**Background**

A toy brand that sells online wants a palm-sized, radio-controlled quadcopter with caged propellers. Beginners and children from eight years up fly it indoors. It is posted singly in a light carton, and returns in this trade come from broken propellers, dead cells and lost screws. An existing 2.4 GHz handset is supplied separately.

**Goals**

- Hover for six minutes a charge, at 3.7 V and 5.6 W.
- Lift at least 1.25 times its own weight on a nearly empty cell, so that it can still climb.
- Hold its height with the sticks released, and obey the handset at 15 m indoors.
- Keep walls, furniture and an open hand off the turning blades.
- Stop the motors within half a second of a jam, and don't cut a finger.
- Survive a 1.5 m fall onto a hard floor.
- Let the user change cell, propellers and motors with a small screwdriver, without soldering.
- Show which end is the front, and when charging is done.

**Constraints**

- 200,000 a year.
- At most 100 x 90 x 35 mm and 30 g.
- Charges from any 5 V USB micro-B lead within two hours.
- Still has charge after a year in the warehouse, if packed at 30%.
- The battery compartment opens only with a tool, and its fasteners stay with its lid.
- Dry indoor use. Toy safety to EN 71-1 and ASTM F963, electric toys to EN IEC 62115.
- The maker is a toy factory with plastics moulding, stamping, printing, welding, circuit assembly and packing. It has regular suppliers of castings, springs, motors, cells, wire goods, rubber, foams and fasteners.

## Design

## What six minutes and a fall ask for

I work with 25 g all up, so each of four rotors carries 6.25 g (61 mN) in the hover. The hover current is 5.6 W / 3.7 V = 1.5 A, and six minutes of that takes 150 mAh.

For the fall I assume that 1.5 m is stopped in 5 mm, which is 300 g. The craft then lands with 74 N. A motor with its propeller (2.0 g) pulls with 5.9 N, and the cell (4.6 g) with 13.5 N.

## Keeping the blades away from the room

**1. A flat cage of four guard rings.** The motors stand at x ±24.5 and y ±21 mm, 64.5 mm apart on the diagonal. A ball cage round them would be at least 64.5 + 29.5 = 94 mm high, against 35 allowed. Four clip-on rings would fit, but they leave the tops open and are four more things to lose. Rings of 38 mm joined under one deck give 87 x 80 x 29.5 mm.

**2. A light grille over each rotor.** Three bars each way, 0.75 mm wide at 10.1 mm pitch, leave (9.35 / 10.1)² = 86% of the area open to the air. The crossing bars stand 2.5 mm over the hub. That is too weak for an open hand: I estimate that a press of 1 to 2.5 N at the centre bends them down to it. The 9.35 mm openings also admit a small fingertip. Closing them would not finish the job, because the rotors are open between the struts below. So each rotor needs a grille below as well, and closer, stiffer bars above, to keep out a child's fingertip and a pressing hand. Their spacing and stiffness have to be tested, as has the lift that they cost. Light blades and a quick cut-off only back them up.

**3. Two halves, parted at the cage's foot.** The top shell holds deck, grilles, bands and posts. The lower frame holds hoops, struts, motor holders and the battery bay. The side windows are open at the bottom of the shell until the frame's hoops close them, so neither half needs a slide in its mould. The shell stands on 16 ears: eight take screws, and eight have 1.1 mm pegs that locate it.

**4. Polypropylene for both.** ABS is stiffer, but at 1.05 against 0.90 g/cm³ it would turn about 10 g of mouldings into 11.7 g. PP also bends where a cage hits a wall. Curved walls are 0.8 to 0.9 mm, and flat ones 1.1 mm.

## Lift from four small motors

**5. Brushed coreless motors, 6 x 16 mm, direct drive.** Brushless motors last longer, but each needs six transistors, 24 in all against four here.

| Each rotor | Torque | Speed |
|---|---|---|
| Hover | 0.28 mN m | 27,500 rpm |
| Full throttle, full cell | 0.45 mN m | 35,000 rpm |
| Motor stalled | 1.4 mN m | 0 |

There is no reducer, brake or encoder; the gyro closes the loop. The motor's own bushes carry the lift, about 0.1 N. One diagonal pair turns one way and the other pair the opposite way, so that their torques cancel.

**6. Three-blade propellers, 29.5 mm across.** The tips pass 0.5 mm inside the nearest screw eyes, and the blades run 2.0 mm above the struts. Pips under hub and arm tell the hands apart: one for clockwise, two for anticlockwise.

**7. Holders that are also the feet.** Each can presses into a slotted tube: 6.0 mm in a 5.9 mm seat, with ribs on 5.8 mm higher up. Two claws snap over its rounded shoulder, and each presses inward with up to 8 N as the can passes. Together they resist an estimated 7 N before friction, against 5.9 N in the fall. Their undersides slope at 45 degrees, so the motor pushes out again from below. Three struts and a channel-section arm carry the tube.

## Fitting the cell between the rotors

**8. A 180 mAh pouch, on edge.** At 1.5 A it lasts 180 / 1500 h = 7.2 minutes to empty. Full throttle takes 3.2 A of the 4.5 A that it can give. Laid flat, its 17 mm width would break through the body's hollow flanks. On edge it is 6 mm thick and stands between four guide ribs 6.8 mm apart, with 13% of room to swell. Two stop ribs keep it off the nose light's leads in a nose-first crash.

**9. A cover that brings the plug out.** The bay's floor is a screwed cover, with a hook that holds the cell's connector beside the pouch. A 30 mm pigtail lets the plug be pulled outside the bay. Necked screws stay in the cover when undone.

## One board, and wires kept out of the blades

**10. The board lies level under the deck.** It is FR4, 0.8 mm thick. Its two posts also take the cover screws from below. It carries gyro, barometer, radio, motor drivers and charger. The tail opening fits closely round the charging socket and takes the plug's leverage.

**11. Motor leads run in grooves.** They climb a fin, weave between two nibs in the arm and pass the board's edge to plugs on its top. A fingertip can press these home while the shell is off.

**12. Jam and shelf.** The controller cuts all motors when one draws over 1.5 A for 0.2 s. With no charging lead plugged in, the charge light is parted from the charger, so that it doesn't drain the cell.

## Making 200,000 a year

- **Top shell, lower frame, battery cover:** injection moulded PP in two-plate moulds without slides. The tall walls have draft, 0.5 degree or more, and the openings face the pull or run out at an edge.
- **Propellers:** injection moulded PP, 400,000 of each hand. The blades are 0.7 to 0.85 mm thick at mid-chord and thinner at their edges; a mould trial has to show that they fill.
- **Nose lens:** injection moulded clear PC, gated on its hidden rim.
- **Flight board:** four layers, with the cell's plus on an inner plane; parts placed and reflowed.
- **Aerial:** enamelled copper wire, cut and bent once.
- **Cell pad and barometer foam:** die cut, self-adhesive.
- **Bought:** motors with leads and plugs, cell, connectors, switch, LEDs, chips and screws.

## From bare frame to first hover

1. Push the motors into their holders, each type to its pips, and lay the leads in the grooves.
2. Drop the lens into its cradle.
3. Finish the board aside, with aerial and both foams.
4. Lower it on its posts, drive two screws and press in four motor plugs.
5. Press on the propellers, backing each motor from below.
6. Lower the shell over the pegs, turn the craft over and drive eight screws.
7. Slide in the cell.
8. Screw the captive screws through the cover's webs, snap in the socket and join the plug, then fit the cover.
9. Bind, calibrate and test the hover, then bring the cell to 30% and set its shipping mode.

Service reverses this: two screws to reach the cell, eight to reach a propeller or motor.

## The brief, point by point

- **Size:** met, 87 x 80 x 29.5 mm against 100 x 90 x 35.
- **Mass, 30 g:** 25 g estimated, without the new grilles and posts; to be tested on the scales with them.
- **Six minutes at 5.6 W:** 7.2 minutes to empty on paper, at 25 g. The new grilles add weight and block air, which raises the 5.6 W; time and power are to be tested once they are in.
- **Lift on a nearly empty cell:** an estimated 8.6 g a rotor gives 4 x 8.6 / 25 = 1.38 times the weight, before what the new grilles and posts weigh and cost in lift. That is only a tenth over the 1.25 asked (1.38 / 1.25 = 1.10), and they could use it up; to be tested with them.
- **Height hold and 15 m of radio:** to be tested.
- **Walls:** met for a light touch; the blade tips stay 4.2 mm inside the rings' outer edge. How far a hard hit bends a ring is to be tested.
- **Furniture:** missed for a narrow corner, which can enter a side window or the open underside. The windows need more posts, at a spacing to be tested against a table corner.
- **Open hand:** missed for a firm press on a grille, which can reach the hub, and for a small fingertip, which passes the openings above and below, until both grilles of point 2 are in.
- **Fingers:** to be tested. A stalled motor pushes at the blade tip with 1.4 mN m / 14.75 mm = 0.1 N, but a turning blade also has its own energy.
- **Jam stop:** set to 0.2 s of the half second allowed, but missed at low throttle. A stalled motor draws 2.3 A at full throttle; below 1.5 / 2.3 = 65% it averages less than the 1.5 A limit and isn't cut. The controller must lower that limit with the throttle; to be tested once it does.
- **1.5 m fall:** to be tested, the thin grille bars first.
- **Repair without soldering:** met, as cell and motors unplug and propellers press on. But a propeller costs eight loose screws, and lost screws bring returns. They need keepers like the cover's, or spares in the carton; the buyer has to be asked which.
- **Front and charge lights:** met, with a white and a red light behind the nose lens. The white one marks the front, and the red one goes out when the cell is full.
- **Charging in two hours:** 180 mAh at 180 mA is one hour plus the final taper; to be tested.
- **A year on the shelf:** 54 mAh at an estimated 5 µA is 10,800 h, or 15 months, before the cell's own losses. At a usual 1 to 2% a month those take 22 to 43 mAh a year, and the drain takes 44: missed on paper. The cell's protection board needs a shipping mode, set after the hover test, that cuts the drain until the next charge. That leaves 54 - 43 = 11 mAh at worst; to be tested, as is whether the mode can be set over the cell's two leads.
- **Battery compartment:** met, with two captive screws, whose 1.7 mm threads are held behind 1.3 mm holes.
- **Toy standards:** to be tested. The openings above and below the rotors are the main risk.
- **200,000 a year:** not shown; mould cavities and cycle times are to be worked out with the factory.
- **Dry indoor use:** met; the body is open, and dry rooms ask for no seals.

## Fingers can still reach the blades

The model below doesn't have the new grilles, window posts, jam limit, shipping mode or an answer to loose screws yet. The grilles and the jam limit hold up its release: no child flies it before they are in and tested. The posts belong in the same moulds, as do screw keepers if the buyer chooses them, and the shipping mode must be settled before cells are ordered.

design.py (build123d, millimetres) builds the pieces and their assembly, and ends with product, the parts list, where each made piece names the folder of its shop programs. Its other words: bodies: what moves as one, the first standing still; joins: how the copies of a body hold; joints: a tree, each at 0 in the pose drawn; holds_by: the pair that keeps a setting, or hand, or load; stops: copies that meet at the end of a range; cables: drawn only; order: each copy with the way it comes from, and how far; show: about six seconds of the product at work; yearly: how many are made in a year; spec: the ratings, loads, sizes and flows of such a product; drives: what moves each axis; balances: it walks, flies, swims or balances. Part 1 of 2:

FILE: design.py
"""A caged toy quadcopter. The nose points to -y. Angles round a ring are those of the ring at +x, +y."""
from math import asin, atan2, cos, degrees, hypot, radians, sin, tan

from build123d import *


# Layout
MOTOR_X, MOTOR_Y = 24.5, 21
RING = (MOTOR_X, MOTOR_Y)
ARM_ANGLE = 42  # arms, struts and grille bars lie along and across this line
TOP_Z, DOME_R, FACET_R = 29.5, 820, 23  # the deck is a shallow dome, and each grille a flat facet of it
CAGE_Z = 17.1  # underside of hoops, posts and nose
STRUT_TOP = 17.7  # top of struts and arms
EAR_Z = 18.2  # top of the frame's ears: the shell stands here
SEAM_Z = 22  # where the body's halves meet
WALL, FLANK = 0.8, 0.9  # curved walls of shell and frame
FLAT = 1.1  # roof, floors and flat walls
DRAFT, RIB_DRAFT = 1, 0.5  # on curved walls, and on ribs and flats
SHUT_OFF = 3  # where steel shuts on steel
SLOPE, RIB_SLOPE = tan(radians(DRAFT)), tan(radians(RIB_DRAFT))
PLAY = 0.15  # between the two mouldings

# Guard rings and grilles
RING_R = 19
RING_FROM, RING_TO = -80, 172
BAND_H = 2.2
WINDOWS = [(-53, 17), (36, 98), (117.5, 180)]  # between the posts, at their feet
POST_TAPER, WINDOW_R, WINDOW_EDGE = 2.5, 1.2, 0.2
WEB_X, WEB_Y, WEB_BLEND = 28.8, 3.2, 0.8  # the flat that joins a front ring to a rear one
DECK_T = 0.9
LIP = 0.3  # the deck stands so far over the walls under it
BAR_PITCH, BAR_BLEND, EDGE_R = 10.1, 0.5, 0.25
BAR_W = 0.75  # wide enough to fill
BAR_DRAFT = 3.5  # on the facet, which is tipped 2.3 degrees: every flank keeps a degree or more along the pull
HOOP_W, HOOP_H = 1.3, 2.5
JOG_W, JOG_LAP = 0.9, 2  # the hoop steps inward behind each post, and laps it by so many degrees
TIE_W, TIE_H, TIE_BLEND = 1.2, 1.7, 0.5
FRAME_PARTING = 17.4  # the frame's mould parts under the struts' rounded edges

# Body
WAIST, WAIST_R = (24.1, 20.1), 18.1  # the hollow flanks
SIDE_X, SIDE_R = 17.4, 1.2
NOSE_Y, NOSE_W = 24.1, 10.6
BAY_X, BAY_Y, BAY_Z, BAY_EDGE = 17.1, 17.2, 4.7, 0.4
BAY_FLANK, BAY_FLANK_R = (26, 24.9), 23.2  # the bay narrows to the cell's thickness at its ends
LIGHT_Z, ARCH_W = 21.7, 6
TAIL_W, TAIL_SILL, TAIL_LINTEL = 7.7, 21.6, 24.3  # the opening fits round the charging socket, and takes the plug's leverage
LEVER_SLOT_W, LEVER_SLOT_TOP = 3.4, 26.6
TAIL_LIGHT, TAIL_WINDOW_Y, TAIL_WINDOW = (1.3, 17), 19.2, (4, 2.4)  # a red LED under the board shines through the tail's floor

# Bosses
BOSS_D, EYE_D, EYE_Z, EYE_T, EAR_D = 3, 3.4, 22.2, 1, 4.2
EYE_HOLE, EYE_HOLE_H, BOSS_DRAFT = 1.6, 0.5, 1.5
RING_REACH, BODY_REACH = 1.2, 1.4  # from a boss's axis to its wall
LAND_T = 0.5  # land on the wall above each eye
SIDE_BOSS, END_BOSS, WEB_BOSS, BODY_BOSS = 26.5, 107.75, -62, 197
KEY_W = 3.6
SCREW_D, SCREW_L, SCREW_HEAD_D, SCREW_HEAD_H = 1.4, 5, 2.7, 1.16
SUNK_D, SUNK_PITCH, SCREW_POINT = 2.5, 0.5, 0.4  # the shell's screws are countersunk and blunt, and lie flush under the hoops
PILOT_D, CLEAR_D = 1, 1.6  # pilots are 0.7 of their screws
PEG_D, PEG_HOLE, PEG_H = 1.1, 1.2, 2.4  # pegs locate the bosses that take no screw

# Motors, holders and arms
MOTOR_D, MOTOR_L, MOTOR_Z = 6, 16, 1.8
MOTOR_TOP = MOTOR_Z + MOTOR_L
MOTOR_NOSE_D, MOTOR_NOSE_H, MOTOR_CAP = 2.2, 1, 0.4
SHAFT_D, SHAFT_OUT = 0.8, 5
HOLDER_D, HOLDER_FOOT, HOLDER_HOLE, FOOT_R = 8.1, 7.7, 3, 0.3
HOLDER_BORE, SEAT_H, HOLDER_MOUTH = 5.9, 1.6, 6.16  # the seat grips the 6 mm can, and the bore has draft above it
GRIP_D, GRIP_W, GRIP_H = 5.8, 1, 2.2  # a rib over each slot grips the can's upper end, and the slit collar springs
SLOT_ANGLE, SLOT_Z, SLOT_R, NOTCH_Z = 46, 11.2, 0.5, 16.3
FLOOR_RIM = HOLDER_BORE / 2 - SLOT_Z * tan(radians(SHUT_OFF))  # the slots bite so far into the floor, for a tapered shut-off
CLAW_W, CLAW_R, CLAW_Z, LEAD_IN = 2.2, 4.5, 19.8, 0.3
# A bead, so high over the bore that it still strips, lies on the can's rounded shoulder. The notched collar is its spring (45 N/mm): 8 N as the can passes, 10 MPa on the land
BARB, BARB_W, BARB_Z, BARB_LAND = 0.25, 1.8, MOTOR_TOP + 0.1, 0.45  # its underside slopes at 45 degrees, so that the motor pushes out again
STRUT_T, STRUT_Z, STRUT_BLEND = 1, 11, 0.4
ARM_W, ARM_Z, ARM_L, GROOVE_W = 2.8, 13.2, 19.9, 1.1
FIN_TOP, FIN_FOOT = 8.1, 6.4
LEAD_NOTCH_W = 1.8
NIB_D, NIBS = 0.7, [(13, 1), (15.5, -1)]  # the leads weave between two nibs in the groove, which keep them out of the blades
PIPS = {-1: [0], 1: [-1, 1]}  # one pip under each clockwise propeller and its arm, two under the others
PIP_D, PIP_H, PIP_STEP, ARM_PIPS = 0.9, 0.3, 0.8, 14

# Propellers
HUB_D, HUB_H, HUB_TOP, ROOT_R = 4.7, 3.3, 25.1, 0.2
NECK_D, NECK_H = 2.5, 2.5
HUB_HOLE, HUB_HOLE_H = 1, 1.2
HUB_GRIP = 0.7  # three flats in the bore crush on the 0.8 mm shaft, into the room between them
HUB_SEAT = HUB_TOP - MOTOR_TOP - SHAFT_OUT  # the shaft's end seats so far under the hub's top
BLADES = 3
BLADE_PLAN = [(1.2, 1, 0), (7, 2.5, 14), (14.1, 2.9, 1.2), (14.9, -0.9, 1.2), (7.9, -5.3, 1.6), (1.2, -1.2, 0)]  # corners and their radii
BLADE_STATIONS = [  # radius, height from the hub's top, pitch angle, leading and trailing edge, and a thickness that fills
    (0.8, -1.45, 36, 1.2, -1.4, 0.75), (3.4, -1.7, 35, 1.6, -2.6, 0.75), (5.8, -1.95, 33, 2.2, -4, 0.85), (8.2, -2.05, 28, 2.5, -5, 0.85),
    (10.6, -2, 22, 2.7, -3.7, 0.85), (13, -1.95, 17.5, 2.8, -2.1, 0.8), (15.4, -1.9, 14, 2.9, -0.7, 0.7)]
BLADE_SECTION = [(-0.12, 0.05), (0, 0.55), (0.15, 0.95), (0.45, 1), (0.82, 0.85), (1, 0.38), (1.06, 0.05)]  # share of the chord from the leading edge, and of the thickness
BLADE_CAMBER = 30  # radius of the sections

# Nose lens
LENS_D, LENS_T, LENS_CROWN = 5.8, 1.2, 0.2
FLANGE_D, FLANGE_T, DISH_D, DISH_H = 6.9, 1, 3, 0.5
LENS_Y = NOSE_Y - LENS_T  # front of the flange

# Inside the body
BOARD_Z, BOARD_T, BOARD_GAP, BOARD_R = 24.2, 0.8, 0.6, 1
BOARD_TOP = BOARD_Z + BOARD_T
BOARD_FRONT, BOARD_REAR = -21.7, 22.8
POST_X, POST_D, POST_Z = 12.8, 3.3, 15  # each post takes a board screw from above and a cover screw from below
POST_MIDDLE = (POST_Z + BOARD_Z) / 2
REST_X, REST_Y = 2.6, (-21.3, 17.3)  # ribs under the board's ends: behind the lens, and before the charging socket
CELL_T, CELL_H, POUCH_L, CELL_END = 6, 17, 27, 3  # pouch 601727 and its taped protection board, at their longest
CELL_L = POUCH_L + CELL_END
CELL_Y, CELL_PLAY = 0.5, 0.2  # the cell's middle, and its room to the bay's rear wall and to the stops
STOP_X, STOP_Y = 1.5, CELL_Y - CELL_L / 2 - CELL_PLAY  # two ribs on the bay's front wall stop the pouch short of the nose LED's leads in a crash
STOP_L, STOP_RAMP_H = 1.8, 4  # they are rooted in the wall, and their lower ends lead the cell in
GUIDE_X, GUIDE_Y, GUIDE_T = 3.4, 13.6, 0.9  # four ribs in the bay stand the cell upright, with 13% of room to swell
GUIDE_RAMP, GUIDE_RAMP_H = 0.5, 2.5  # their ends lead the cell in, and are the cover's seats
PAD_W, PAD_L, PAD_H = 4, 12, 2  # foam tape under the board; the cell squeezes it to 1.4
CELL_Z = BAY_Z + FLAT
MOTOR_SOCKET_AT, MOTOR_PITCH = (6.7, 4.8), 1.2  # Pico-EZmate, two ways: on top of the board, where a fingertip presses the plug home
TRAY_W, TRAY_BACK, TRAY_FRONT, TRAY_H, TRAY_FLOOR = 4.2, 2, 2.5, 1.55, 0.3
PLUG_GRIP, PLUG_RIB_L = 0.04, 2  # a friction rib on each side of the plug stands so far into the tray's wall
LEAD_PASS, LEAD_PASS_R = (7, 10.5), 1.6  # notches in the board's edge, through which the motors' leads come up
PIGTAIL_AT, PIGTAIL_HOLE, CELL_PITCH, CELL_PIN = (-10, 0), 1.1, 2, 1  # the cell plugs into a BT2.0 socket on two leads, which comes out of the bay
PAIR_W, PAIR_H, PAIR_L, PLUG_IN, PLUG_OUT = 3.2, 5.2, 9.5, 3.5, 2.5  # that socket and its plug, mated and on edge
SOCKET_WALL, PIN_OUT = 0.45, 0.8
USB_AT, USB_W, USB_H, USB_BACK, USB_FRONT = (0, 20.3), 7.5, 2.5, 1.65, 3.35  # USB micro-B, surface mount
USB_MOUTH, USB_TONGUE, USB_DEEP = (6.9, 1.85), (5, 0.6), 3.5  # USB micro-B
SWITCH_AT, SWITCH_TRAVEL = (0, 20.6), 1.5
SWITCH_L, SWITCH_H, SWITCH_BACK, SWITCH_FRONT = 6.7, 1.4, 1, 1.6
LEVER_W, LEVER_H, LEVER_OUT = 1.3, 0.8, 2.5
LED_D, LED_L, LED_PITCH, LED_LEAD, LED_HOLE = 3, 5.2, 2.54, 0.5, 0.9
LED_PINS, LED_BEND = (0, -15.5), 1.3
BAROMETER_AT, BAROMETER = (0, -19.2), (2, 2.5, 0.95)
FOAM_W, FOAM_H, FOAM_R = 4, 3, 0.5  # open cells, with a stripe of adhesive that misses the vent; the roof squeezes it to 2.2
AERIAL_AT, AERIAL_D, AERIAL_HOLE = (9.2, 0), 0.5, 0.7
AERIAL_DROP, AERIAL_RUN, AERIAL_BEND, AERIAL_TURN = 17.5, 10, 1.5, -20  # a quarter wave at 2.4 GHz, square to the board's planes, with its foot just over the cover
LEAD_D, CELL_LEAD_D = 0.6, 1.1  # AWG 28 and AWG 24
LOOP_R = 3 * CELL_LEAD_D

# Battery cover: the bay's floor, which carries the cell and brings its plug out with it
BAY_TAPER = (CAGE_Z - BAY_Z) * SLOPE  # so much the bay's outside narrows down to its mouth
COVER_PLAY = 0.2
RIB_T = 1.3
KEEL_X, KEEL_T, KEEL_L, KEEL_H = 3.95, 0.9, 23, 2.5  # two keels beside the cell stiffen the cover's ends
JAW_L, JAW_BARB, JAW_TIP = 3, 0.5, 1.4  # a hook snaps over the cell's socket with 3 N, and keeps it against a fence
PAIR_X = -KEEL_X - KEEL_T / 2 - PAIR_W / 2
CAPTIVE_D, CAPTIVE_L, CAPTIVE_THREAD, CAPTIVE_PITCH = 1.7, 10, 4, 0.65  # the cover's screws
CAPTIVE_NECK, CAPTIVE_HEAD_D, CAPTIVE_HEAD_H, CAPTIVE_PILOT = 1.1, 3, 1.2, 1.2
CAPTIVE_Z = POST_Z + CAPTIVE_THREAD - CAPTIVE_L  # where their heads bear
KEEPER_D, KEEPER_T = 1.3, 1  # each is driven once through this web, which then runs on its neck and keeps it
TURRET_D, WELL_D, SPACER_D, SPACER_BORE = 5.2, 3.7, 3.6, 2  # the undone thread falls back into the spacer's bore
VENTS, VENT_W = [(6, 5.6, 5), (8.3, 4.5, 2.8)], 1.1  # x, y and length of the slots

# Rotors: side in x and y, hand (1 turns anticlockwise from above), angle of the first blade
ROTORS = {"front left": (1, -1, -1, 24), "front right": (-1, -1, 1, 36), "rear right": (-1, 1, -1, 25), "rear left": (1, 1, 1, 36)}
SIDES = [(sx, sy) for sx, sy, _, _ in ROTORS.values()]

UP = (Align.CENTER, Align.CENTER, Align.MIN)
DOWN = (Align.CENTER, Align.CENTER, Align.MAX)
OUTWARD = (Align.MIN, Align.CENTER)
ABOVE, BELOW = [0, 0, 1], [0, 0, -1]


def polar(radius, angle, centre=RING):
    return centre[0] + radius * cos(radians(angle)), centre[1] + radius * sin(radians(angle))


def ring_boss(angle):
    return Location((*polar(RING_R - WALL - RING_REACH, angle), 0), angle)


ARM_PLACE = Location((*RING, 0), ARM_ANGLE + 180)  # x runs from the motor to the body
RING_BOSSES = [ring_boss(angle) for angle in (SIDE_BOSS, END_BOSS, WEB_BOSS)]
BODY_BOSS_PLACE = Location((*polar(WAIST_R - BODY_REACH, BODY_BOSS, WAIST), 0), BODY_BOSS)
HOOK_PLACE = Location((PAIR_X - PAIR_W / 2, 0))
SCREWED, PEGGED = [RING_BOSSES[0], BODY_BOSS_PLACE], RING_BOSSES[1:]


def facet(depth=0.0):
    """Tips the plan into the plane that lies depth under the grille's top."""
    reach, bearing = hypot(*RING), degrees(atan2(MOTOR_Y, MOTOR_X))
    centre = Location((*RING, TOP_Z - (reach ** 2 + FACET_R ** 2) / (2 * DOME_R) - depth))
    return centre * Location((0, 0, 0), (-sin(radians(bearing)), cos(radians(bearing)), 0), degrees(asin(reach / DOME_R))) * Location((-MOTOR_X, -MOTOR_Y))


def ball(depth=0.0):
    with BuildPart() as solid:
        with Locations((0, 0, TOP_Z - DOME_R)):
            Sphere(DOME_R - depth, rotation=(0, 90, 0))
        Box(160, 160, 80, mode=Mode.INTERSECT)
    return solid.part


def dome(depth):
    """All that lies more than depth under one quarter of the top surface."""
    with BuildPart() as solid:
        add(ball(depth))
        split(bisect_by=Plane(facet(depth)), keep=Keep.BOTTOM)
    return solid.part


def dome_z(place):
    return (facet() * place).position.Z


def fourfold(quarter):
    with BuildPart() as whole:
        add(quarter)
        mirror(about=Plane.YZ)
        mirror(about=Plane.XZ)
    return whole.part


def wedge(start, end, reach=30):
    """A slice of the ring's plan between two angles."""
    with BuildSketch() as piece:
        Polygon(RING, *[polar(reach, start + (end - start) * k / 4) for k in range(5)], align=None)
    return piece.sketch


def ring_strip(inner, outer, start, end):
    with BuildSketch() as strip:
        with Locations(RING):
            Circle(outer)
            Circle(inner, mode=Mode.SUBTRACT)
        add(wedge(start, end), mode=Mode.INTERSECT)
    return strip.sketch


def waist(inset=0.0, side_inset=0.0):
    """The body's plan: a cross with hollow flanks, a little longer than nose and tail."""
    with BuildSketch() as plan:
        Rectangle(2 * (SIDE_X - side_inset), 2 * NOSE_Y + 2)
        with GridLocations(2 * WAIST[0], 2 * WAIST[1], 2, 2):
            Circle(WAIST_R + inset, mode=Mode.SUBTRACT)
        fillet([v for v in plan.vertices() if abs(v.Y) < WAIST[1] / 2], max(SIDE_R - inset, 0.4))
    return plan.sketch


def bay_plan(inset=0.0, end_inset=0.0):
    with BuildSketch() as plan:
        Rectangle(2 * (BAY_X - end_inset), 2 * (BAY_Y - end_inset))
        with GridLocations(2 * BAY_FLANK[0], 2 * BAY_FLANK[1], 2, 2):
            Circle(BAY_FLANK_R + inset, mode=Mode.SUBTRACT)
        fillet(plan.vertices(), max(SIDE_R - inset, 0.5))
    return plan.sketch


def drafted(plan, wide_z, narrow_z, angle=DRAFT):
    """A plan drawn at wide_z and extruded to narrow_z with the mould's draft."""
    neutral = Plane((0, 0, wide_z), z_dir=(0, 0, narrow_z - wide_z))
    with BuildPart() as solid:
        with BuildSketch(Plane.XY.offset(wide_z)):
            add(plan)
        extrude(amount=narrow_z - wide_z)
        draft(solid.faces().filter_by(Plane.XY, reverse=True), neutral, angle)
    return solid.part


def block(length, width, wide_z, narrow_z):
    with BuildSketch() as plan:
        Rectangle(length, width)
    return drafted(plan.sketch, wide_z, narrow_z, RIB_DRAFT)


def pin(diameter, narrow_z, wide_z):
    """A round post or core pin with draft; diameter holds at its narrow end."""
    with BuildSketch() as plan:
        Circle(diameter / 2 + abs(wide_z - narrow_z) * SLOPE)
    return drafted(plan.sketch, wide_z, narrow_z)


def rib(profile, width, radius=0.0):
    """An upright plate along x, as wide as given at STRUT_TOP and thinner below; radius rounds the profile's fifth corner."""
    with BuildPart() as plate:
        with BuildSketch(Plane.XZ) as side:
            Polygon(*profile, align=None)
            if radius:
                fillet(side.vertices().sort_by_distance((*profile[4], 0))[0], radius)
        extrude(amount=width, both=True)
        with BuildSketch(Plane.YZ):
            top, foot = width / 2 + (TOP_Z - STRUT_TOP) * RIB_SLOPE, width / 2 - (STRUT_TOP + 2) * RIB_SLOPE
            Polygon((-foot, -2), (foot, -2), (top, TOP_Z), (-top, TOP_Z), align=None)
        extrude(amount=2 * RING_R, both=True, mode=Mode.INTERSECT)
    return plate.part


def lobe(diameter, reach):
    """A round end on the origin that runs out along +x."""
    with BuildSketch() as plan:
        Circle(diameter / 2)
        Rectangle(diameter, diameter, align=OUTWARD, mode=Mode.SUBTRACT)
        Rectangle(reach, diameter, align=OUTWARD)
    return plan.sketch


def guard(inset=0.0, web_inset=0.0):
    """What lies inside the ring's drafted wall and its web, inset from their outer faces."""
    with BuildPart() as solid:
        with Locations((*RING, CAGE_Z)):
            Cone(RING_R - inset, RING_R - inset - (TOP_Z + 1 - CAGE_Z) * SLOPE, TOP_Z + 1 - CAGE_Z, align=UP, rotation=(0, 0, 180 + ARM_ANGLE))
        with BuildSketch(Plane.XZ):
            foot = WEB_X - web_inset
            Polygon((SIDE_X, CAGE_Z), (foot, CAGE_Z), (foot - (TOP_Z + 1 - CAGE_Z) * RIB_SLOPE, TOP_Z + 1), (SIDE_X, TOP_Z + 1), align=None)
        extrude(amount=-2 * WEB_Y)
        if not inset:
            fillet(solid.edges().sort_by_distance((WEB_X, WEB_Y, SEAM_Z))[0], WEB_BLEND)
    return solid.part


def over_eye(reach):
    """The room above an eye, up to the face of its land."""
    with BuildPart() as room:
        with BuildSketch(Plane.XZ):
            face = reach - LAND_T
            Polygon((-EYE_D, EYE_Z), (face, EYE_Z), (face + (TOP_Z - EYE_Z) * RIB_SLOPE, TOP_Z), (-EYE_D, TOP_Z), align=None)
        extrude(amount=EYE_D, both=True)
    return room.part


def boss(reach, back, top, pegged=False):
    """Boss of the shell with its eye, and the land above it that the mould shuts on; the wall lies toward +x."""
    hole, slope = PEG_HOLE if pegged else PILOT_D, tan(radians(BOSS_DRAFT))
    with BuildPart() as lug:
        add(drafted(lobe(BOSS_D, back - (top - EYE_Z + EYE_T) * slope), EYE_Z - EYE_T, EAR_Z, BOSS_DRAFT))
        add(drafted(lobe(EYE_D + 2 * (top - EYE_Z) * slope, back), top, EYE_Z - EYE_T, BOSS_DRAFT))
        add(over_eye(reach), mode=Mode.SUBTRACT)
        fillet([e for e in lug.edges().filter_by(GeomType.CIRCLE) if e.center().Z < EYE_Z - EYE_T / 2 and e.radius > BOSS_D / 2 + 0.1], 0.15)
        with Locations((0, 0, EAR_Z)):
            Cylinder(hole / 2, EYE_Z - EAR_Z, align=UP, mode=Mode.SUBTRACT)
            Cone(hole / 2 + 0.25, hole / 2, LEAD_IN, align=UP, mode=Mode.SUBTRACT)
        with Locations((0, 0, EYE_Z)):
            Cylinder(EYE_HOLE / 2, EYE_HOLE_H, align=DOWN, mode=Mode.SUBTRACT)
    return lug.part


def grille_openings():
    """The holes between the bars of one side's two grilles."""
    grid = Location(RING, ARM_ANGLE)
    with BuildSketch() as outer:  # beyond the bar nearest to the body
        with Locations(RING):
            Circle(RING_R - WALL - LIP)
        with Locations(grid * Location((-BAR_PITCH, 0))):
            Rectangle(3 * RING_R, 3 * RING_R, align=OUTWARD, mode=Mode.INTERSECT)
    with BuildSketch() as inner:  # along the body's flank, and between the rings
        with Locations(WAIST):
            Circle(WAIST_R - LIP)
        with Locations((SIDE_X + LIP, 0)):
            Rectangle(RING_R, 2 * WEB_Y, align=(Align.MIN, Align.MIN))
        fillet(inner.vertices().sort_by_distance((SIDE_X, WEB_Y, 0))[0], SIDE_R + LIP)
        Rectangle(WEB_X - FLAT - LIP, 3 * RING_R, align=(Align.MIN, Align.MIN), mode=Mode.INTERSECT)
        with Locations(grid * Location((-BAR_PITCH, 0))):
            Rectangle(3 * RING_R, 3 * RING_R, align=OUTWARD, mode=Mode.SUBTRACT)
    with BuildSketch() as holes:
        add([outer.sketch, inner.sketch])
        with Locations(grid):
            with GridLocations(BAR_PITCH, 0, 3, 1):
                Rectangle(BAR_W, 3 * RING_R, mode=Mode.SUBTRACT)
            with GridLocations(0, BAR_PITCH, 1, 3):
                Rectangle(3 * RING_R, BAR_W, mode=Mode.SUBTRACT)
        mirror(about=Plane.XZ)
    with BuildSketch() as blended:
        for hole in holes.faces():
            if hole.area > 2:
                add(Face(hole.outer_wire().offset_2d(-BAR_BLEND).offset_2d(BAR_BLEND)))
    return blended.sketch


def grille_cutter():
    """The openings widen downward, so that the bars leave the core."""
    with BuildPart() as cutter:
        for opening in grille_openings().faces():
            prism = Solid.extrude(opening.moved(Location((0, 0, -DECK_T))), (0, 0, DECK_T + 2 * EDGE_R))
            add(prism.draft(prism.faces().filter_by(Plane.XY, reverse=True), Plane.XY, BAR_DRAFT))
    return facet(EDGE_R) * cutter.part


def quadrant():
    with BuildPart() as corner:
        Box(3 * MOTOR_X, 3 * MOTOR_Y, 4 * TOP_Z, align=(Align.MIN, Align.MIN, Align.CENTER))
    return corner.part


def guard_wall():
    """Band, posts and half the web of one guard."""
    with BuildPart() as windows:
        for start, end in WINDOWS:
            with BuildSketch(Plane.XY.offset(CAGE_Z)):
                add(wedge(start, end))
            extrude(amount=TOP_Z - CAGE_Z, taper=POST_TAPER)
        add(dome(BAND_H), mode=Mode.INTERSECT)
    with BuildPart() as wall:
        add(guard())
        add(guard(WALL, FLAT), mode=Mode.SUBTRACT)
        with BuildSketch():
            add(wedge(RING_FROM, RING_TO))
            with Locations((WEB_X - 2 * WALL, 0)):
                Rectangle(4 * WALL, 2 * WEB_Y, align=(Align.MIN, Align.MIN))
        extrude(amount=2 * TOP_Z, mode=Mode.INTERSECT)
        add(windows.part, mode=Mode.SUBTRACT)
        fillet([e for e in wall.edges() if e.length < 1.5 * WALL and SEAM_Z < e.center().Z < TOP_Z and e.center().X > NOSE_W], WINDOW_R)
        with Locations(*RING_BOSSES):  # notches for the frame's keys
            Box(4 * RING_REACH, KEY_W + 2 * PLAY, EAR_Z, align=UP, mode=Mode.SUBTRACT)
        outside = wall.faces().filter_by(GeomType.CONE).sort_by(SortBy.AREA)[-1]
        fillet([e for e in outside.edges() if EAR_Z + 1 < e.center().Z < TOP_Z - BAND_H and e.center().Y > WEB_Y], WINDOW_EDGE)
    return wall.part


def shell_outside():
    """A quarter of what lies inside the shell's outer faces, from the posts' feet upward."""
    with BuildPart() as solid:
        add([guard(), block(2 * MOTOR_X, 2 * NOSE_Y, CAGE_Z, TOP_Z + 1)])
        add(quadrant(), mode=Mode.INTERSECT)
    return solid.part


def shell_deck():
    """A quarter of the deck, with one grille."""
    with BuildPart() as deck:
        add(shell_outside())
        split(bisect_by=Plane(facet()), keep=Keep.BOTTOM)
        add(dome(DECK_T), mode=Mode.SUBTRACT)
        add(grille_cutter(), mode=Mode.SUBTRACT)
        top = deck.faces().filter_by(Plane(facet())).sort_by(Axis.Z)[-1]
        fillet([e for e in top.edges() if min(e.center().X, e.center().Y) > 0.01], EDGE_R)
        add(ball(), mode=Mode.INTERSECT)
    return deck.part


def shell_body():
    """A quarter of the body's upper wall, with its half of the nose or tail plate."""
    with BuildPart() as room:
        add(drafted(waist(WALL, FLAT), CAGE_Z, TOP_Z + 1))
        add(block(4 * SIDE_X, 2 * (NOSE_Y - FLAT), CAGE_Z, TOP_Z + 1), mode=Mode.INTERSECT)
        add(dome(FLAT), mode=Mode.INTERSECT)
    with BuildPart() as body:
        add(drafted(waist(), TOP_Z + 1, SEAM_Z))
        with Locations((0, NOSE_Y, 0)):
            add(block(NOSE_W, 3 * FLAT, SEAM_Z, CAGE_Z))
        add(block(4 * SIDE_X, 2 * NOSE_Y, CAGE_Z, TOP_Z + 1), mode=Mode.INTERSECT)
        add(room.part, mode=Mode.SUBTRACT)
        add(quadrant(), mode=Mode.INTERSECT)
    return body.part


def make_top_shell():
    with BuildPart() as quarter:
        add([guard_wall(), shell_body()])
        add(dome(DECK_T), mode=Mode.INTERSECT)
        for place in RING_BOSSES:
            add(place * boss(RING_REACH, RING_REACH + WALL / 2, dome_z(place) - DECK_T / 2, place in PEGGED))
        add(BODY_BOSS_PLACE * boss(BODY_REACH, BODY_REACH + WALL - PLAY / 2, dome_z(BODY_BOSS_PLACE) - DECK_T / 2))
        add(shell_deck())
    with BuildPart() as arches:
        with BuildSketch(Plane.XZ.offset(LENS_Y - WALL)):  # over the lens
            with BuildLine():
                spread = ARCH_W / 2 + LIGHT_Z * RIB_SLOPE
                Polyline((-ARCH_W / 2, LIGHT_Z), (-spread, 0), (spread, 0), (ARCH_W / 2, LIGHT_Z))
                CenterArc((0, LIGHT_Z), ARCH_W / 2, 0, 180)
            make_face()
        extrude(amount=3 * FLAT)
        for width, top in ((TAIL_W, TAIL_LINTEL), (LEVER_SLOT_W, LEVER_SLOT_TOP)):
            with BuildSketch(Plane.XZ.offset(WALL - LENS_Y)) as tail:
                Trapezoid(width + 2 * top * RIB_SLOPE, top, 90 - RIB_DRAFT, align=(Align.CENTER, Align.MIN))
                fillet(tail.vertices().group_by(Axis.Y)[-1], 0.4)
            extrude(amount=-3 * FLAT)
    with BuildPart() as shell:
        add(quarter.part)
        mirror(about=Plane.XZ)
        add(arches.part, mode=Mode.SUBTRACT)
        mirror(about=Plane.YZ)
    return shell.part


def holder_tube():
    with BuildPart() as tube:
        Cone(HOLDER_FOOT / 2, HOLDER_D / 2, STRUT_TOP, align=UP)
        fillet(tube.edges().group_by(Axis.Z)[0], FOOT_R)
    return tube.part


def holder_bore():
    seat, grip, mouth, knee = HOLDER_BORE / 2, GRIP_D / 2, HOLDER_MOUTH / 2, MOTOR_Z + SEAT_H
    with BuildPart() as grip_rib:
        with BuildSketch(Plane.XZ):
            Polygon((grip, SLOT_Z), (MOTOR_D, SLOT_Z), (MOTOR_D, NOTCH_Z), (mouth + LEAD_IN, NOTCH_Z), (grip + GRIP_H * SLOPE, SLOT_Z + GRIP_H), align=None)
        extrude(amount=GRIP_W / 2, both=True)
    with BuildPart() as barb:
        with BuildSketch(Plane.XZ):
            tip, back = mouth - BARB, HOLDER_D / 2
            Polygon((tip, BARB_Z), (back, BARB_Z + tip - back), (back, CLAW_Z), (mouth + 1.5 * LEAD_IN, CLAW_Z), (tip, BARB_Z + BARB_LAND), align=None)
        extrude(amount=BARB_W / 2, both=True)
    with BuildPart() as bore:
        with BuildSketch(Plane.XZ):
            Polygon((0, MOTOR_Z), (seat, MOTOR_Z), (seat, knee), (mouth, EAR_Z), (mouth + LEAD_IN, CLAW_Z), (0, CLAW_Z), align=None)
        revolve(axis=Axis.Z)
        with PolarLocations(0, 4, 45):
            add(grip_rib.part, mode=Mode.SUBTRACT)
        with PolarLocations(0, 2, 90):
            add(barb.part, mode=Mode.SUBTRACT)
    return bore.part


def slot_plan():
    with BuildSketch() as sector:
        Polygon((0, 0), *[polar(MOTOR_D, side * SLOT_ANGLE / 2, (0, 0)) for side in (-1, 1)], align=None)
    return sector.sketch


def holder_slots():
    with BuildPart() as slot:
        add(drafted(slot_plan(), 0, SLOT_Z))
        Cone(FLOOR_RIM, HOLDER_BORE / 2, SLOT_Z, align=UP, rotation=(0, 0, 180), mode=Mode.SUBTRACT)
        fillet(slot.edges().group_by(Axis.Z)[-1].filter_by(GeomType.LINE).filter_by(Axis.Y, reverse=True), SLOT_R)
    with BuildPart() as slots:
        with PolarLocations(0, 4, 45):
            add(slot.part)
    return slots.part


def lead_way():
    """The groove down the fin and along the arm, in which the motor's leads lie."""
    lean = (FIN_TOP - FIN_FOOT) / ARM_Z
    end, floor = ARM_L + WALL, ARM_Z + WALL
    with BuildPart() as groove:
        add(rib([(0, 0), (0, SEAM_Z), (end, SEAM_Z), (end, floor), (FIN_FOOT - WALL + floor * lean, floor), (FIN_FOOT - WALL, 0)], GROOVE_W, 2 * WALL))
        with Locations(*[(along, side * GROOVE_W / 2) for along, side in NIBS]):
            add(pin(NIB_D, STRUT_TOP, floor), mode=Mode.SUBTRACT)
    return groove.part


def motor_mount():
    """Holder, struts, arm and fin of one motor; the arm runs along +x."""
    root, tip = HOLDER_D / 2 - WALL / 2, RING_R - HOOP_W / 2
    with BuildSketch() as plan:  # two claws snap over the can
        RectangleRounded(CLAW_W, 2 * CLAW_R, 0.5)
    with BuildPart() as claws:
        add(drafted(plan.sketch, FRAME_PARTING, CLAW_Z, BOSS_DRAFT))
        fillet(claws.edges().group_by(Axis.Z)[-1], 0.4)
    with BuildPart() as arm:
        add(rib([(0, 0), (0, STRUT_TOP), (ARM_L, STRUT_TOP), (ARM_L, ARM_Z), (FIN_TOP, ARM_Z), (FIN_FOOT, 0)], ARM_W, WALL))
        fillet([e for e in arm.edges() if WALL < e.center().X < ARM_L - WALL and abs(e.center().Y) > WALL], EDGE_R)
    with BuildPart() as mount:
        add(holder_tube())
        with PolarLocations(0, 3, 90, 270):
            add(rib([(root, STRUT_Z), (tip, CAGE_Z), (tip, STRUT_TOP), (root, STRUT_TOP)], STRUT_T))
        fillet([e for e in mount.edges() if e.center().X < WALL and hypot(e.center().X, e.center().Y) < HOLDER_D / 2 + 0.1
                and e.bounding_box().min.Z > STRUT_Z and e.bounding_box().size.Z > WALL], STRUT_BLEND)
        fillet(mount.edges().group_by(Axis.Z)[-1], EDGE_R)
        with PolarLocations(0, 4, 45):
            add(drafted(slot_plan(), STRUT_TOP, NOTCH_Z, RIB_DRAFT), mode=Mode.SUBTRACT)
        add([claws.part, arm.part])
        add([holder_slots(), holder_bore()], mode=Mode.SUBTRACT)
        add(pin(HOLDER_BORE, MOTOR_Z - FLAT, 0), mode=Mode.SUBTRACT)
        Cylinder(HOLDER_HOLE / 2, MOTOR_Z, align=UP, mode=Mode.SUBTRACT)
    return mount.part


def pip():
    """It stands down from z = 0."""
    with BuildPart() as mark:
        Cone(PIP_D / 2 - PIP_H / 3, PIP_D / 2, PIP_H, align=DOWN)
    return mark.part


def tie(end):
    """The bar from the body's side to the web between two hoops, with its blended root."""
    with BuildPart() as bar:
        with BuildSketch(Plane.XY.offset(CAGE_Z)):
            with Locations((SIDE_X - WALL / 2, 0)):
                Rectangle(end - SIDE_X + WALL / 2, TIE_W, align=OUTWARD)
                Rectangle(WALL / 2 + TIE_BLEND - 0.1, TIE_W + 2 * TIE_BLEND, align=OUTWARD)
            with Locations((SIDE_X + TIE_BLEND - 0.1, 0)), GridLocations(0, TIE_W + 2 * TIE_BLEND, 1, 2):
                Circle(TIE_BLEND, mode=Mode.SUBTRACT)
        extrude(amount=TIE_H)
        fillet([e for e in bar.edges().group_by(Axis.Z)[-1] if SIDE_X - 0.1 < e.center().X < end - WALL], EDGE_R)
    return bar.part


def hoop():
    """One bottom hoop with the gaps for the shell's posts, its ears and half the tie to the body."""
    behind, gap = RING_R - WALL - PLAY, 0.45
    web_face = WEB_X - FLAT - PLAY
    posts = [(RING_FROM, WINDOWS[0][0]), (WINDOWS[0][1], WINDOWS[1][0]), (WINDOWS[1][1], WINDOWS[2][0])]
    with BuildPart() as ring:
        with BuildSketch(Plane.XY.offset(CAGE_Z)):
            for start, end in WINDOWS:
                add(ring_strip(RING_R - HOOP_W, RING_R, start + gap, end - gap))
            for start, end in posts:
                SlotArc(Edge.make_circle(behind - JOG_W / 2, Plane((*RING, 0)), max(start - JOG_LAP, RING_FROM), end + JOG_LAP), JOG_W)
            with Locations((web_face, 0)):
                Rectangle(JOG_W, WEB_Y + JOG_W / 2, align=(Align.MAX, Align.MIN))
            with Locations(*RING_BOSSES):
                Rectangle(2 * EAR_D, BOSS_D + 2 * PLAY, mode=Mode.SUBTRACT)
        extrude(amount=HOOP_H)
        fillet([e for e in ring.edges() if e.length > RING_R / 2 and (e.center().Z > STRUT_TOP or e.radius > RING_R - WALL)], EDGE_R)
        with BuildSketch(Plane.XY.offset(CAGE_Z)):
            with Locations(*RING_BOSSES):
                add(lobe(EAR_D, RING_REACH - 2 * PLAY))
                Rectangle(EAR_D, KEY_W, align=OUTWARD)
            with Locations(RING):
                Circle(RING_R, mode=Mode.INTERSECT)
            with Locations(BODY_BOSS_PLACE):
                add(lobe(EAR_D, BODY_REACH + WALL / 2))
        extrude(amount=EAR_Z - CAGE_Z)
        fillet([e for e in ring.edges(Select.LAST).filter_by(GeomType.CIRCLE) if e.radius > RING_R - WALL], WINDOW_EDGE)  # the keys' ends
        add(tie(web_face - JOG_W / 2))
        for place in PEGGED:
            with Locations(place * Location((0, 0, EAR_Z))):
                Cylinder(PEG_D / 2, PEG_H, align=UP)
        chamfer(ring.edges().group_by(Axis.Z)[-1], 0.15)
    return ring.part


def frame_room():
    """The inside of the frame's body: open at nose and tail, and right through the bay, whose mouth takes the cover."""
    with BuildPart() as room:
        add(drafted(waist(FLANK, FLAT), SEAM_Z, CAGE_Z + FLAT))
        add(drafted(bay_plan(FLANK, FLAT), CAGE_Z + FLAT, POST_Z))
        add(drafted(bay_plan(BAY_TAPER + WALL, BAY_TAPER + FLAT), BAY_Z, POST_Z))
    return room.part


def frame_body():
    """The lower half of the body with its battery bay, before it is hollowed."""
    with BuildPart() as tub:
        add(drafted(waist(), CAGE_Z, SEAM_Z))
        add(block(4 * SIDE_X, 2 * NOSE_Y, CAGE_Z, SEAM_Z), mode=Mode.INTERSECT)
        add(drafted(bay_plan(), CAGE_Z, BAY_Z))
        fillet(tub.edges().group_by(Axis.Z)[0], BAY_EDGE)
        with GridLocations(0, 2 * NOSE_Y, 1, 2):  # room for the shell's nose and tail plates
            Box(NOSE_W + 2 * PLAY, 2 * (FLAT + PLAY), 3 * SEAM_Z, mode=Mode.SUBTRACT)
    return tub.part


def cell_stop():
    """It bears on the pouch's end, toward +y, from below its middle up to the nose's floor."""
    with BuildPart() as stop:
        add([block(GUIDE_T, STOP_L, POST_Z, end) for end in (CELL_Z, CAGE_Z + FLAT)])
        with BuildSketch(Plane.YZ):
            Polygon((-STOP_L / 2, CELL_Z), (STOP_L / 2, CELL_Z), (STOP_L / 2, CELL_Z + STOP_RAMP_H), align=None)
        extrude(amount=GUIDE_T, both=True, mode=Mode.SUBTRACT)
    return stop.part


def frame_fittings():
    """Posts, rests, the cell's guides and stops, and the tongues that close the shell's arches."""
    with BuildPart() as tongues:
        for side, width, sill in ((-1, ARCH_W, LIGHT_Z - 1), (1, TAIL_W, TAIL_SILL)):
            with Locations((0, side * (NOSE_Y - FLAT / 2), 0)):
                add(block(width - 2 * PLAY, FLAT, CAGE_Z, sill))
            with Locations((0, side * (NOSE_Y - FLAT), CAGE_Z)):
                Box(width - 4 * PLAY, FLAT, FLAT, align=UP)
        with BuildSketch(Plane.XZ.offset(LENS_Y)):  # cradle for the lens
            with Locations((0, LIGHT_Z)):
                Circle(ARCH_W / 2)
        extrude(amount=2 * FLAT, mode=Mode.SUBTRACT)
    with BuildPart() as fittings:
        root, end, depth = POST_X + CAPTIVE_PILOT, BAY_X - FLAT / 2, POST_MIDDLE - POST_Z
        spread = depth / 2 * RIB_SLOPE  # the pilots have their size at half their depth
        with GridLocations(root + end, 0, 2, 1):
            add(block(end - root, RIB_T, POST_Z, SEAM_Z - 0.5))
        with GridLocations(2 * POST_X, 0, 2, 1):
            add(pin(POST_D, BOARD_Z, POST_Z))
            for mouth, pilot in ((Location((0, 0, BOARD_Z)), PILOT_D), (Location((0, 0, POST_Z), (180, 0, 0)), CAPTIVE_PILOT)):
                with Locations(mouth):
                    Cone(pilot / 2 - spread, pilot / 2 + spread, depth, align=DOWN, mode=Mode.SUBTRACT)
                    Cone(pilot / 2, pilot / 2 + LEAD_IN, LEAD_IN, align=DOWN, mode=Mode.SUBTRACT)
        with Locations(*[(0, y) for y in REST_Y]):
            with GridLocations(REST_X + NOSE_W / 2 + WALL / 2, 0, 2, 1):
                add(block(NOSE_W / 2 + WALL / 2 - REST_X, FLAT, CAGE_Z + FLAT, SEAM_Z))
            with GridLocations(REST_X + NOSE_W / 2 - WALL / 2, 0, 2, 1):
                add(block(NOSE_W / 2 - WALL / 2 - REST_X - 0.1, FLAT - 0.1, SEAM_Z, BOARD_Z))
        knee, back = GUIDE_X + (POST_Z - CELL_Z - GUIDE_RAMP_H) * RIB_SLOPE, GUIDE_X + 2 * WALL
        with GridLocations(0, 2 * GUIDE_Y, 1, 2), PolarLocations(0, 2):
            add(rib([(GUIDE_X + GUIDE_RAMP, CELL_Z), (back, CELL_Z), (back, POST_Z), (GUIDE_X, POST_Z), (knee, CELL_Z + GUIDE_RAMP_H)], GUIDE_T))
        with Locations((0, STOP_Y - STOP_L / 2)), GridLocations(2 * STOP_X, 0, 2, 1):
            add(cell_stop())
        add(tongues.part)
    return fittings.part


def make_lower_frame():
    with BuildPart() as quarter:
        add(frame_body())
        add([ARM_PLACE * motor_mount(), hoop()])
        add(quadrant(), mode=Mode.INTERSECT)
        add([frame_room(), ARM_PLACE * lead_way()], mode=Mode.SUBTRACT)
        with Locations(ARM_PLACE * Location((ARM_L, 0, 0))):  # the leads pass the wall
            add(block(4 * WALL, LEAD_NOTCH_W, SEAM_Z, EAR_Z), mode=Mode.SUBTRACT)
        with Locations(BODY_BOSS_PLACE * Location((BODY_REACH, 0, 0))):
            add(block(EAR_D, EYE_D + 2 * PLAY, SEAM_Z, EAR_Z), mode=Mode.SUBTRACT)
        with Locations(*SCREWED), Locations((0, 0, CAGE_Z)):
            Cylinder(CLEAR_D / 2, EAR_Z - CAGE_Z, align=UP, mode=Mode.SUBTRACT)
            Cone(SUNK_D / 2, CLEAR_D / 2, (SUNK_D - CLEAR_D) / 2, align=UP, mode=Mode.SUBTRACT)
    with BuildPart() as frame:
        add([fourfold(quarter.part), frame_fittings()])
        with BuildSketch(Plane.XY.offset(CAGE_Z)):
            with Locations((0, TAIL_WINDOW_Y)):
                RectangleRounded(*TAIL_WINDOW, 0.5)
        extrude(amount=FLAT, mode=Mode.SUBTRACT)
        spots = [(sx, sy, (ARM_PLACE * Location((ARM_PIPS + k * PIP_STEP, 0))).position) for sx, sy, hand, _ in ROTORS.values() for k in PIPS[hand]]
        with Locations(*[(sx * spot.X, sy * spot.Y, ARM_Z) for sx, sy, spot in spots]):
            add(pip())
    return frame.part


def hook_window():
    """The mould's way through the cover to the barb's underside; the hook's face lies on x = 0."""
    tip = Plane.XY.offset(FLAT + PAIR_H)
    with BuildPart() as blade:
        with BuildSketch(tip):
            Rectangle(2 * JAW_BARB, JAW_L + 2 * PLAY, align=OUTWARD)
        extrude(amount=-FLAT - PAIR_H)
        draft(blade.faces().sort_by(Axis.X)[0], tip, RIB_DRAFT)
        draft(blade.faces().filter_by(Plane.XY, reverse=True).sort_by(Axis.X)[1:], tip, SHUT_OFF)
    return blade.part


def make_battery_cover():
    """Its outer face lies on z = 0."""
    top, seat, catch = POST_Z - BAY_Z, CAPTIVE_Z - BAY_Z, FLAT + PAIR_H
    with BuildPart() as hook:
        with BuildSketch(Plane.XZ):
            Polygon((-KEEL_T, FLAT), (0, FLAT), (0, catch), (JAW_BARB, catch), (JAW_BARB, catch + LEAD_IN), (-LEAD_IN, catch + JAW_TIP), (PAIR_H * SLOPE - KEEL_T, catch + JAW_TIP), align=None)
        extrude(amount=JAW_L, both=True)
        add(block(4 * KEEL_T, JAW_L, FLAT, catch + JAW_TIP), mode=Mode.INTERSECT)
    with BuildPart() as cover:
        with BuildSketch():
            add(bay_plan(BAY_TAPER + WALL + COVER_PLAY, BAY_TAPER + FLAT + COVER_PLAY))
            for x, y, length in VENTS:
                with GridLocations(2 * x, 2 * y, 2, 2):
                    SlotOverall(length, VENT_W, rotation=90, mode=Mode.SUBTRACT)
        extrude(amount=FLAT)
        with GridLocations(2 * KEEL_X, 0, 2, 1):
            add(block(KEEL_T, KEEL_L, FLAT, FLAT + KEEL_H))
        chamfer(cover.edges().group_by(Axis.Z)[-1], 0.2)
        with Locations((-KEEL_X, -PLUG_OUT / 2)):  # the fence between socket and pouch
            add(block(KEEL_T, PAIR_L, FLAT, catch + JAW_TIP))
        chamfer(cover.edges().group_by(Axis.Z)[-1], 0.2)
        add(HOOK_PLACE * hook.part)
        add(HOOK_PLACE * hook_window(), mode=Mode.SUBTRACT)
        with GridLocations(2 * POST_X, 0, 2, 1):
            add([pin(TURRET_D, seat + KEEPER_T, FLAT), pin(SPACER_D, top, seat + KEEPER_T)])
            add([pin(WELL_D, seat, 0), pin(SPACER_BORE, seat + KEEPER_T, top)], mode=Mode.SUBTRACT)
            Cylinder(KEEPER_D / 2, top, align=UP, mode=Mode.SUBTRACT)
            Cone(WELL_D / 2 + LEAD_IN, WELL_D / 2, LEAD_IN, align=UP, mode=Mode.SUBTRACT)
    return cover.part


def blade_sheet(hand, skirt=0.0):
    """The twisted aerofoil that a blade is cut from; with skirt, all that lies up to so far under its camber line."""
    with BuildPart() as sheet:
        for radius, height, pitch, leading, trailing, thick in BLADE_STATIONS:
            upper, lower = [], []
            for along, share in BLADE_SECTION:
                y = leading + along * (trailing - leading)
                z, half = height + y * tan(radians(pitch)) - y * y / (2 * BLADE_CAMBER), share * thick / cos(radians(pitch)) / 2
                upper.append((hand * y, z if skirt else z + half))
                lower.append((hand * y, z - (skirt or half)))
            with BuildSketch(Plane.YZ.offset(radius)):
                with BuildLine():
                    Spline(*upper)
                    Line(upper[-1], lower[-1])
                    Spline(*lower[::-1])
                    Line(lower[0], upper[0])
                make_face()
        loft()
    return sheet.part

def blade_plan(hand):
    with BuildSketch() as plan:
        Polygon(*[(x, hand * y) for x, y, _ in BLADE_PLAN][::-hand], align=None)
        for x, y, radius in BLADE_PLAN:
            if radius:
                fillet(plan.vertices().sort_by_distance((x, hand * y, 0))[0], radius)
    return plan.sketch


def propeller(hand):
    """The top of the hub lies on z = 0."""
    with BuildPart() as blade:
        add(blade_sheet(hand))
        extrude(blade_plan(hand), amount=2 * HUB_H, both=True, mode=Mode.INTERSECT)
    with BuildPart() as rooted:  # the blade with its blend into the hub
        hub = Cylinder(HUB_D / 2, 4 * HUB_H, rotation=(0, 0, 180))
        add(blade.part)
        fillet([e for e in rooted.edges() if abs(hypot(e.center().X, e.center().Y) - HUB_D / 2) < 0.01 and e.center().X > 0 and abs(e.center().Z) < HUB_H], ROOT_R)
        add(hub, mode=Mode.SUBTRACT)
    with BuildPart() as prop:
        with BuildSketch(Plane.XZ.rotated((0, 0, 180))) as section:
            Polygon((0, 0), (0, -HUB_H - NECK_H), (NECK_D / 2, -HUB_H - NECK_H), (NECK_D / 2, -HUB_H), (HUB_D / 2, -HUB_H), (HUB_D / 2, 0), align=None)
            fillet(section.vertices().group_by(Axis.Y)[-1].sort_by(Axis.X)[-1], 0.2)
        revolve(axis=Axis.Z)
        with PolarLocations(0, BLADES):
            add(rooted.part)
        with PolarLocations((HUB_D + NECK_D) / 4, len(PIPS[hand]), 60), Locations((0, 0, -HUB_H)):
            add(pip())
        with BuildSketch(Plane.XY.offset(-HUB_SEAT)):
            Circle(HUB_HOLE / 2)
            RegularPolygon(HUB_GRIP / 2, 3, major_radius=False, mode=Mode.INTERSECT)
        extrude(amount=-HUB_H - NECK_H, mode=Mode.SUBTRACT)
        Cylinder(HUB_HOLE / 2, HUB_HOLE_H, align=DOWN, mode=Mode.SUBTRACT)
        with Locations((0, 0, -HUB_H - NECK_H)):  # lead-in for the shaft
            Cone(HUB_HOLE / 2 + 0.1, HUB_GRIP / 2 - 0.1, 0.5, align=UP, mode=Mode.SUBTRACT)
    return prop.part


def make_propeller_cw():
    return propeller(-1)


def make_propeller_ccw():
    return propeller(1)


def make_nose_lens():
    """The light leaves along +z; the front of the flange lies on z = 0."""
    with BuildPart() as lens:
        with BuildSketch(Plane.XZ):
            with BuildLine():
                rim, dish = LENS_T - LENS_CROWN / 2, DISH_D / 2
                Polyline((dish, -FLANGE_T), (FLANGE_D / 2, -FLANGE_T), (FLANGE_D / 2, 0), (LENS_D / 2, 0), (LENS_D / 2, rim))
                TangentArc((0, rim + LENS_CROWN), (LENS_D / 2, rim), tangent=(1, 0))
                Line((0, rim + LENS_CROWN), (0, DISH_H - FLANGE_T))
                TangentArc((0, DISH_H - FLANGE_T), (dish, -FLANGE_T), tangent=(1, 0))  # spreads the beam
            make_face()
        revolve(axis=Axis.Z)
    return lens.part


def board_outline():
    with BuildSketch() as plan:
        inset = WALL + BOARD_GAP
        with Locations((0, (BOARD_FRONT + BOARD_REAR) / 2)):
            Rectangle(2 * (SIDE_X - inset), BOARD_REAR - BOARD_FRONT)
        with GridLocations(2 * WAIST[0], 2 * WAIST[1], 2, 2):
            Circle(WAIST_R + inset, mode=Mode.SUBTRACT)
        with GridLocations(2 * LEAD_PASS[0], 2 * LEAD_PASS[1], 2, 2):
            Circle(LEAD_PASS_R, mode=Mode.SUBTRACT)
        fillet(plan.vertices(), BOARD_R / 2)
    return plan.sketch


# The leads leave each motor socket along its local -y, and the plus pin lies toward its -x
MOTOR_SOCKETS = [Location((sx * MOTOR_SOCKET_AT[0], sy * MOTOR_SOCKET_AT[1], BOARD_TOP), 90 + 90 * sy) for sx, sy in SIDES]
PAIR_PLACE = Location((PAIR_X, PAIR_L / 2 - PLUG_OUT, CELL_Z + PAIR_H / 2))  # the mouth of the cell's socket


def make_flight_board():
    with BuildPart() as board:
        with BuildSketch():
            add(board_outline())
            with GridLocations(2 * POST_X, 0, 2, 1):
                Circle(CLEAR_D / 2, mode=Mode.SUBTRACT)
            with Locations(PIGTAIL_AT), GridLocations(0, CELL_PITCH, 1, 2):
                Circle(PIGTAIL_HOLE / 2, mode=Mode.SUBTRACT)
            with Locations(LED_PINS), GridLocations(LED_PITCH, 0, 2, 1):
                Circle(LED_HOLE / 2, mode=Mode.SUBTRACT)
            with Locations(AERIAL_AT):
                Circle(AERIAL_HOLE / 2, mode=Mode.SUBTRACT)
        extrude(amount=BOARD_T)
    return board.part


def make_aerial():
    """Enamelled wire. It starts at the board's top and hangs down in the bay's empty side."""
    low = -BOARD_T - AERIAL_DROP
    with BuildPart() as aerial:
        with BuildLine(Plane.YZ):
            FilletPolyline((0, 0), (0, low), (-AERIAL_RUN, low), radius=AERIAL_BEND)
        with BuildSketch():
            Circle(AERIAL_D / 2)
        sweep()
    return aerial.part


def make_barometer_foam():
    with BuildPart() as foam:
        with BuildSketch():
            RectangleRounded(FOAM_W, FOAM_W, FOAM_R)
        extrude(amount=FOAM_H)
    return foam.part


def make_cell_pad():
    with BuildPart() as pad:
        with BuildSketch():
            RectangleRounded(PAD_L, PAD_W, FOAM_R)
        extrude(amount=PAD_H)
    return pad.part


def make_motor_can():
    """The front face lies on z = 0."""
    with BuildPart() as can:
        Cylinder(MOTOR_D / 2, MOTOR_L, align=DOWN)
        fillet(can.edges().group_by(Axis.Z)[-1], 0.3)
        chamfer(can.edges().group_by(Axis.Z)[0], 0.1)
        Cylinder(MOTOR_D / 2 - 0.5, MOTOR_CAP / 2, align=DOWN, mode=Mode.SUBTRACT)  # the front plate lies inside the rolled rim
        with Locations((0, 0, MOTOR_NOSE_H)):  # holds the front bush
            Cylinder(MOTOR_NOSE_D / 2, 2 * MOTOR_NOSE_H, align=DOWN)
        with Locations((0, 0, -MOTOR_L)):  # the brush cap lies inside the rim
            Cylinder(MOTOR_D / 2 - 0.5, MOTOR_CAP, align=UP, mode=Mode.SUBTRACT)
        with Locations((0, 0, MOTOR_NOSE_H)):
            Cylinder(SHAFT_D / 2 + 0.03, MOTOR_L - 0.5, align=DOWN, mode=Mode.SUBTRACT)
    return can.part


def make_motor_shaft():
    with BuildPart() as shaft:
        with Locations((0, 0, SHAFT_OUT)):
            Cylinder(SHAFT_D / 2, SHAFT_OUT + MOTOR_L - 1.6, align=DOWN)
        chamfer(shaft.edges().group_by(Axis.Z)[-1], 0.1)
    return shaft.part


def make_cell():
    """It stands on its edge, with the protection board toward +y."""
    with BuildPart() as cell:
        with BuildSketch(Plane.XZ.offset(CELL_L / 2)):
            RectangleRounded(CELL_T, CELL_H, 1.2, align=(Align.CENTER, Align.MIN))
        extrude(amount=-POUCH_L)
        fillet(cell.faces().sort_by(Axis.Y)[0].edges(), 0.5)
    return cell.part


def make_cell_protection():
    with BuildPart() as end:
        with Locations((0, (CELL_L - CELL_END) / 2, CELL_H / 2)):
            Box(CELL_T - 0.2, CELL_END, CELL_H - 1)
        fillet(end.faces().sort_by(Axis.Y)[-1].edges(), 0.5)
    return end.part


def tray_room():
    """The keyed plan of a motor plug."""
    with BuildSketch() as plan:
        with Locations((0, (TRAY_BACK - TRAY_FRONT) / 2)):
            Rectangle(TRAY_W - 2 * SOCKET_WALL, TRAY_BACK + TRAY_FRONT - 2 * SOCKET_WALL)
        chamfer(plan.vertices().group_by(Axis.Y)[-1], SOCKET_WALL)
        Rectangle(2 * MOTOR_PITCH, TRAY_FRONT, align=(Align.CENTER, Align.MAX))
    return plan.sketch


def make_motor_socket():
    """An open tray on the board, whose top lies on z = 0."""
    with BuildPart() as tray:
        with Locations((0, (TRAY_BACK - TRAY_FRONT) / 2)):
            Box(TRAY_W, TRAY_BACK + TRAY_FRONT, TRAY_H, align=UP)
        with BuildSketch(Plane.XY.offset(TRAY_FLOOR)):
            add(tray_room())
        extrude(amount=TRAY_H, mode=Mode.SUBTRACT)
    return tray.part


def make_motor_plug():
    """It lies as it sits in its socket."""
    with BuildPart() as housing:
        with BuildSketch(Plane.XY.offset(TRAY_FLOOR)):
            add(tray_room())
        extrude(amount=TRAY_H - TRAY_FLOOR)
        chamfer(housing.edges().group_by(Axis.Z)[0], 0.15)
        with Locations((0, 0, TRAY_H)):
            Box(TRAY_W - 2 * (SOCKET_WALL - PLUG_GRIP), PLUG_RIB_L, TRAY_H / 2, align=DOWN)
    return housing.part


def plug_nose():
    """The keyed nose of the cell's plug, from the socket's mouth toward -y."""
    with BuildPart() as nose:
        with BuildSketch(Plane.XZ) as section:
            Rectangle(PAIR_W - 2 * SOCKET_WALL, PAIR_H - 2 * SOCKET_WALL)
            chamfer(section.vertices().group_by(Axis.Y)[-1], SOCKET_WALL)
            with GridLocations(0, CELL_PITCH, 1, 2):
                Circle(CELL_PIN / 2, mode=Mode.SUBTRACT)
        extrude(amount=PLUG_IN)
    return nose.part


def make_cell_socket():
    """Its mouth lies on y = 0."""
    with BuildPart() as housing:
        Box(PAIR_W, PAIR_L - PLUG_OUT, PAIR_H, align=(Align.CENTER, Align.MAX, Align.CENTER))
        fillet(housing.edges().filter_by(Axis.Y), 0.3)
        add(plug_nose(), mode=Mode.SUBTRACT)
    return housing.part


def make_cell_plug():
    """It lies as it sits in its socket."""
    with BuildPart() as housing:
        Box(PAIR_W, PLUG_OUT, PAIR_H, align=(Align.CENTER, Align.MIN, Align.CENTER))
        fillet(housing.edges().filter_by(Axis.Y), 0.3)
        with Locations((0, PLUG_OUT / 2, 0)), GridLocations(PAIR_W, 0, 2, 1):  # finger grooves
            Box(0.4, PLUG_OUT / 3, PAIR_H, mode=Mode.SUBTRACT)
        add(plug_nose())
    return housing.part


def make_charging_socket():
    """USB micro-B. It hangs under the board and opens toward +y."""
    mouth = Plane.XZ.offset(-USB_FRONT).shift_origin((0, USB_FRONT, -USB_H / 2))
    with BuildPart() as shell:
        with BuildSketch(mouth) as outside:
            Rectangle(USB_W, USB_H)
            chamfer(outside.vertices().group_by(Axis.Y)[-1], 0.9)
            fillet(outside.vertices().group_by(Axis.Y)[0], 0.5)
        extrude(amount=USB_BACK + USB_FRONT)
        with BuildSketch(mouth) as inside:
            Rectangle(*USB_MOUTH)
            chamfer(inside.vertices().group_by(Axis.Y)[-1], 0.75)
            with Locations((0, -USB_TONGUE[1] / 2)):
                Rectangle(*USB_TONGUE, mode=Mode.SUBTRACT)
        extrude(amount=USB_DEEP, mode=Mode.SUBTRACT)
    return shell.part


def make_switch_body():
    with BuildPart() as body:
        with Locations((0, -SWITCH_BACK, 0)):
            Box(SWITCH_L, SWITCH_BACK + SWITCH_FRONT, SWITCH_H, align=(Align.CENTER, Align.MIN, Align.MIN))
        with Locations((0, SWITCH_FRONT, SWITCH_H / 2)):
            Box(LEVER_W + SWITCH_TRAVEL, 2 * SWITCH_FRONT, LEVER_H + 0.1, mode=Mode.SUBTRACT)
        with Locations(*[(k * SWITCH_TRAVEL / 2, -SWITCH_BACK, 0) for k in (3, -1, -3)]):  # solder tails
            Box(0.4, 1, 0.15, align=(Align.CENTER, Align.MAX, Align.MIN))
    return body.part


def make_switch_lever():
    """It stands at ON, toward -x."""
    with BuildPart() as lever:
        with Locations((-SWITCH_TRAVEL / 2, 0.05, SWITCH_H / 2)):
            Box(LEVER_W, SWITCH_FRONT + LEVER_OUT, LEVER_H, align=(Align.CENTER, Align.MIN, Align.CENTER))
        chamfer(lever.edges().filter_by(Axis.Z).group_by(Axis.Y)[-1], 0.2)
    return lever.part


def make_nose_led():
    """It hangs under the board on its bent leads and shines toward -y."""
    drop = LIGHT_Z - BOARD_Z
    with BuildPart() as led:
        with BuildSketch(Plane.XY.offset(drop)) as section:
            Polygon((0, -LED_BEND), (0, -LED_BEND - LED_L), (LED_D / 2, -LED_BEND - LED_L), (LED_D / 2, -LED_BEND - 1), (LED_D / 2 + 0.4, -LED_BEND - 1), (LED_D / 2 + 0.4, -LED_BEND), align=None)
            fillet(section.vertices().group_by(Axis.Y)[0].sort_by(Axis.X)[-1], LED_D / 2 - 0.1)
        revolve(axis=Axis((0, 0, drop), (0, 1, 0)))
        for x in (-LED_PITCH / 2, LED_PITCH / 2):
            with BuildLine(Plane.YZ.offset(x)):
                FilletPolyline((0, BOARD_T + PIN_OUT), (0, drop), (-LED_BEND - 0.5, drop), radius=0.8)
            with BuildSketch(Plane.XY.offset(BOARD_T + PIN_OUT)):
                with Locations((x, 0)):
                    Circle(LED_LEAD / 2)
            sweep()
    return led.part


def make_barometer():
    with BuildPart() as sensor:
        Box(*BAROMETER, align=UP)
        with Locations((0.4, 0.6, BAROMETER[2])):  # vent
            Hole(0.15, 0.2)
    return sensor.part
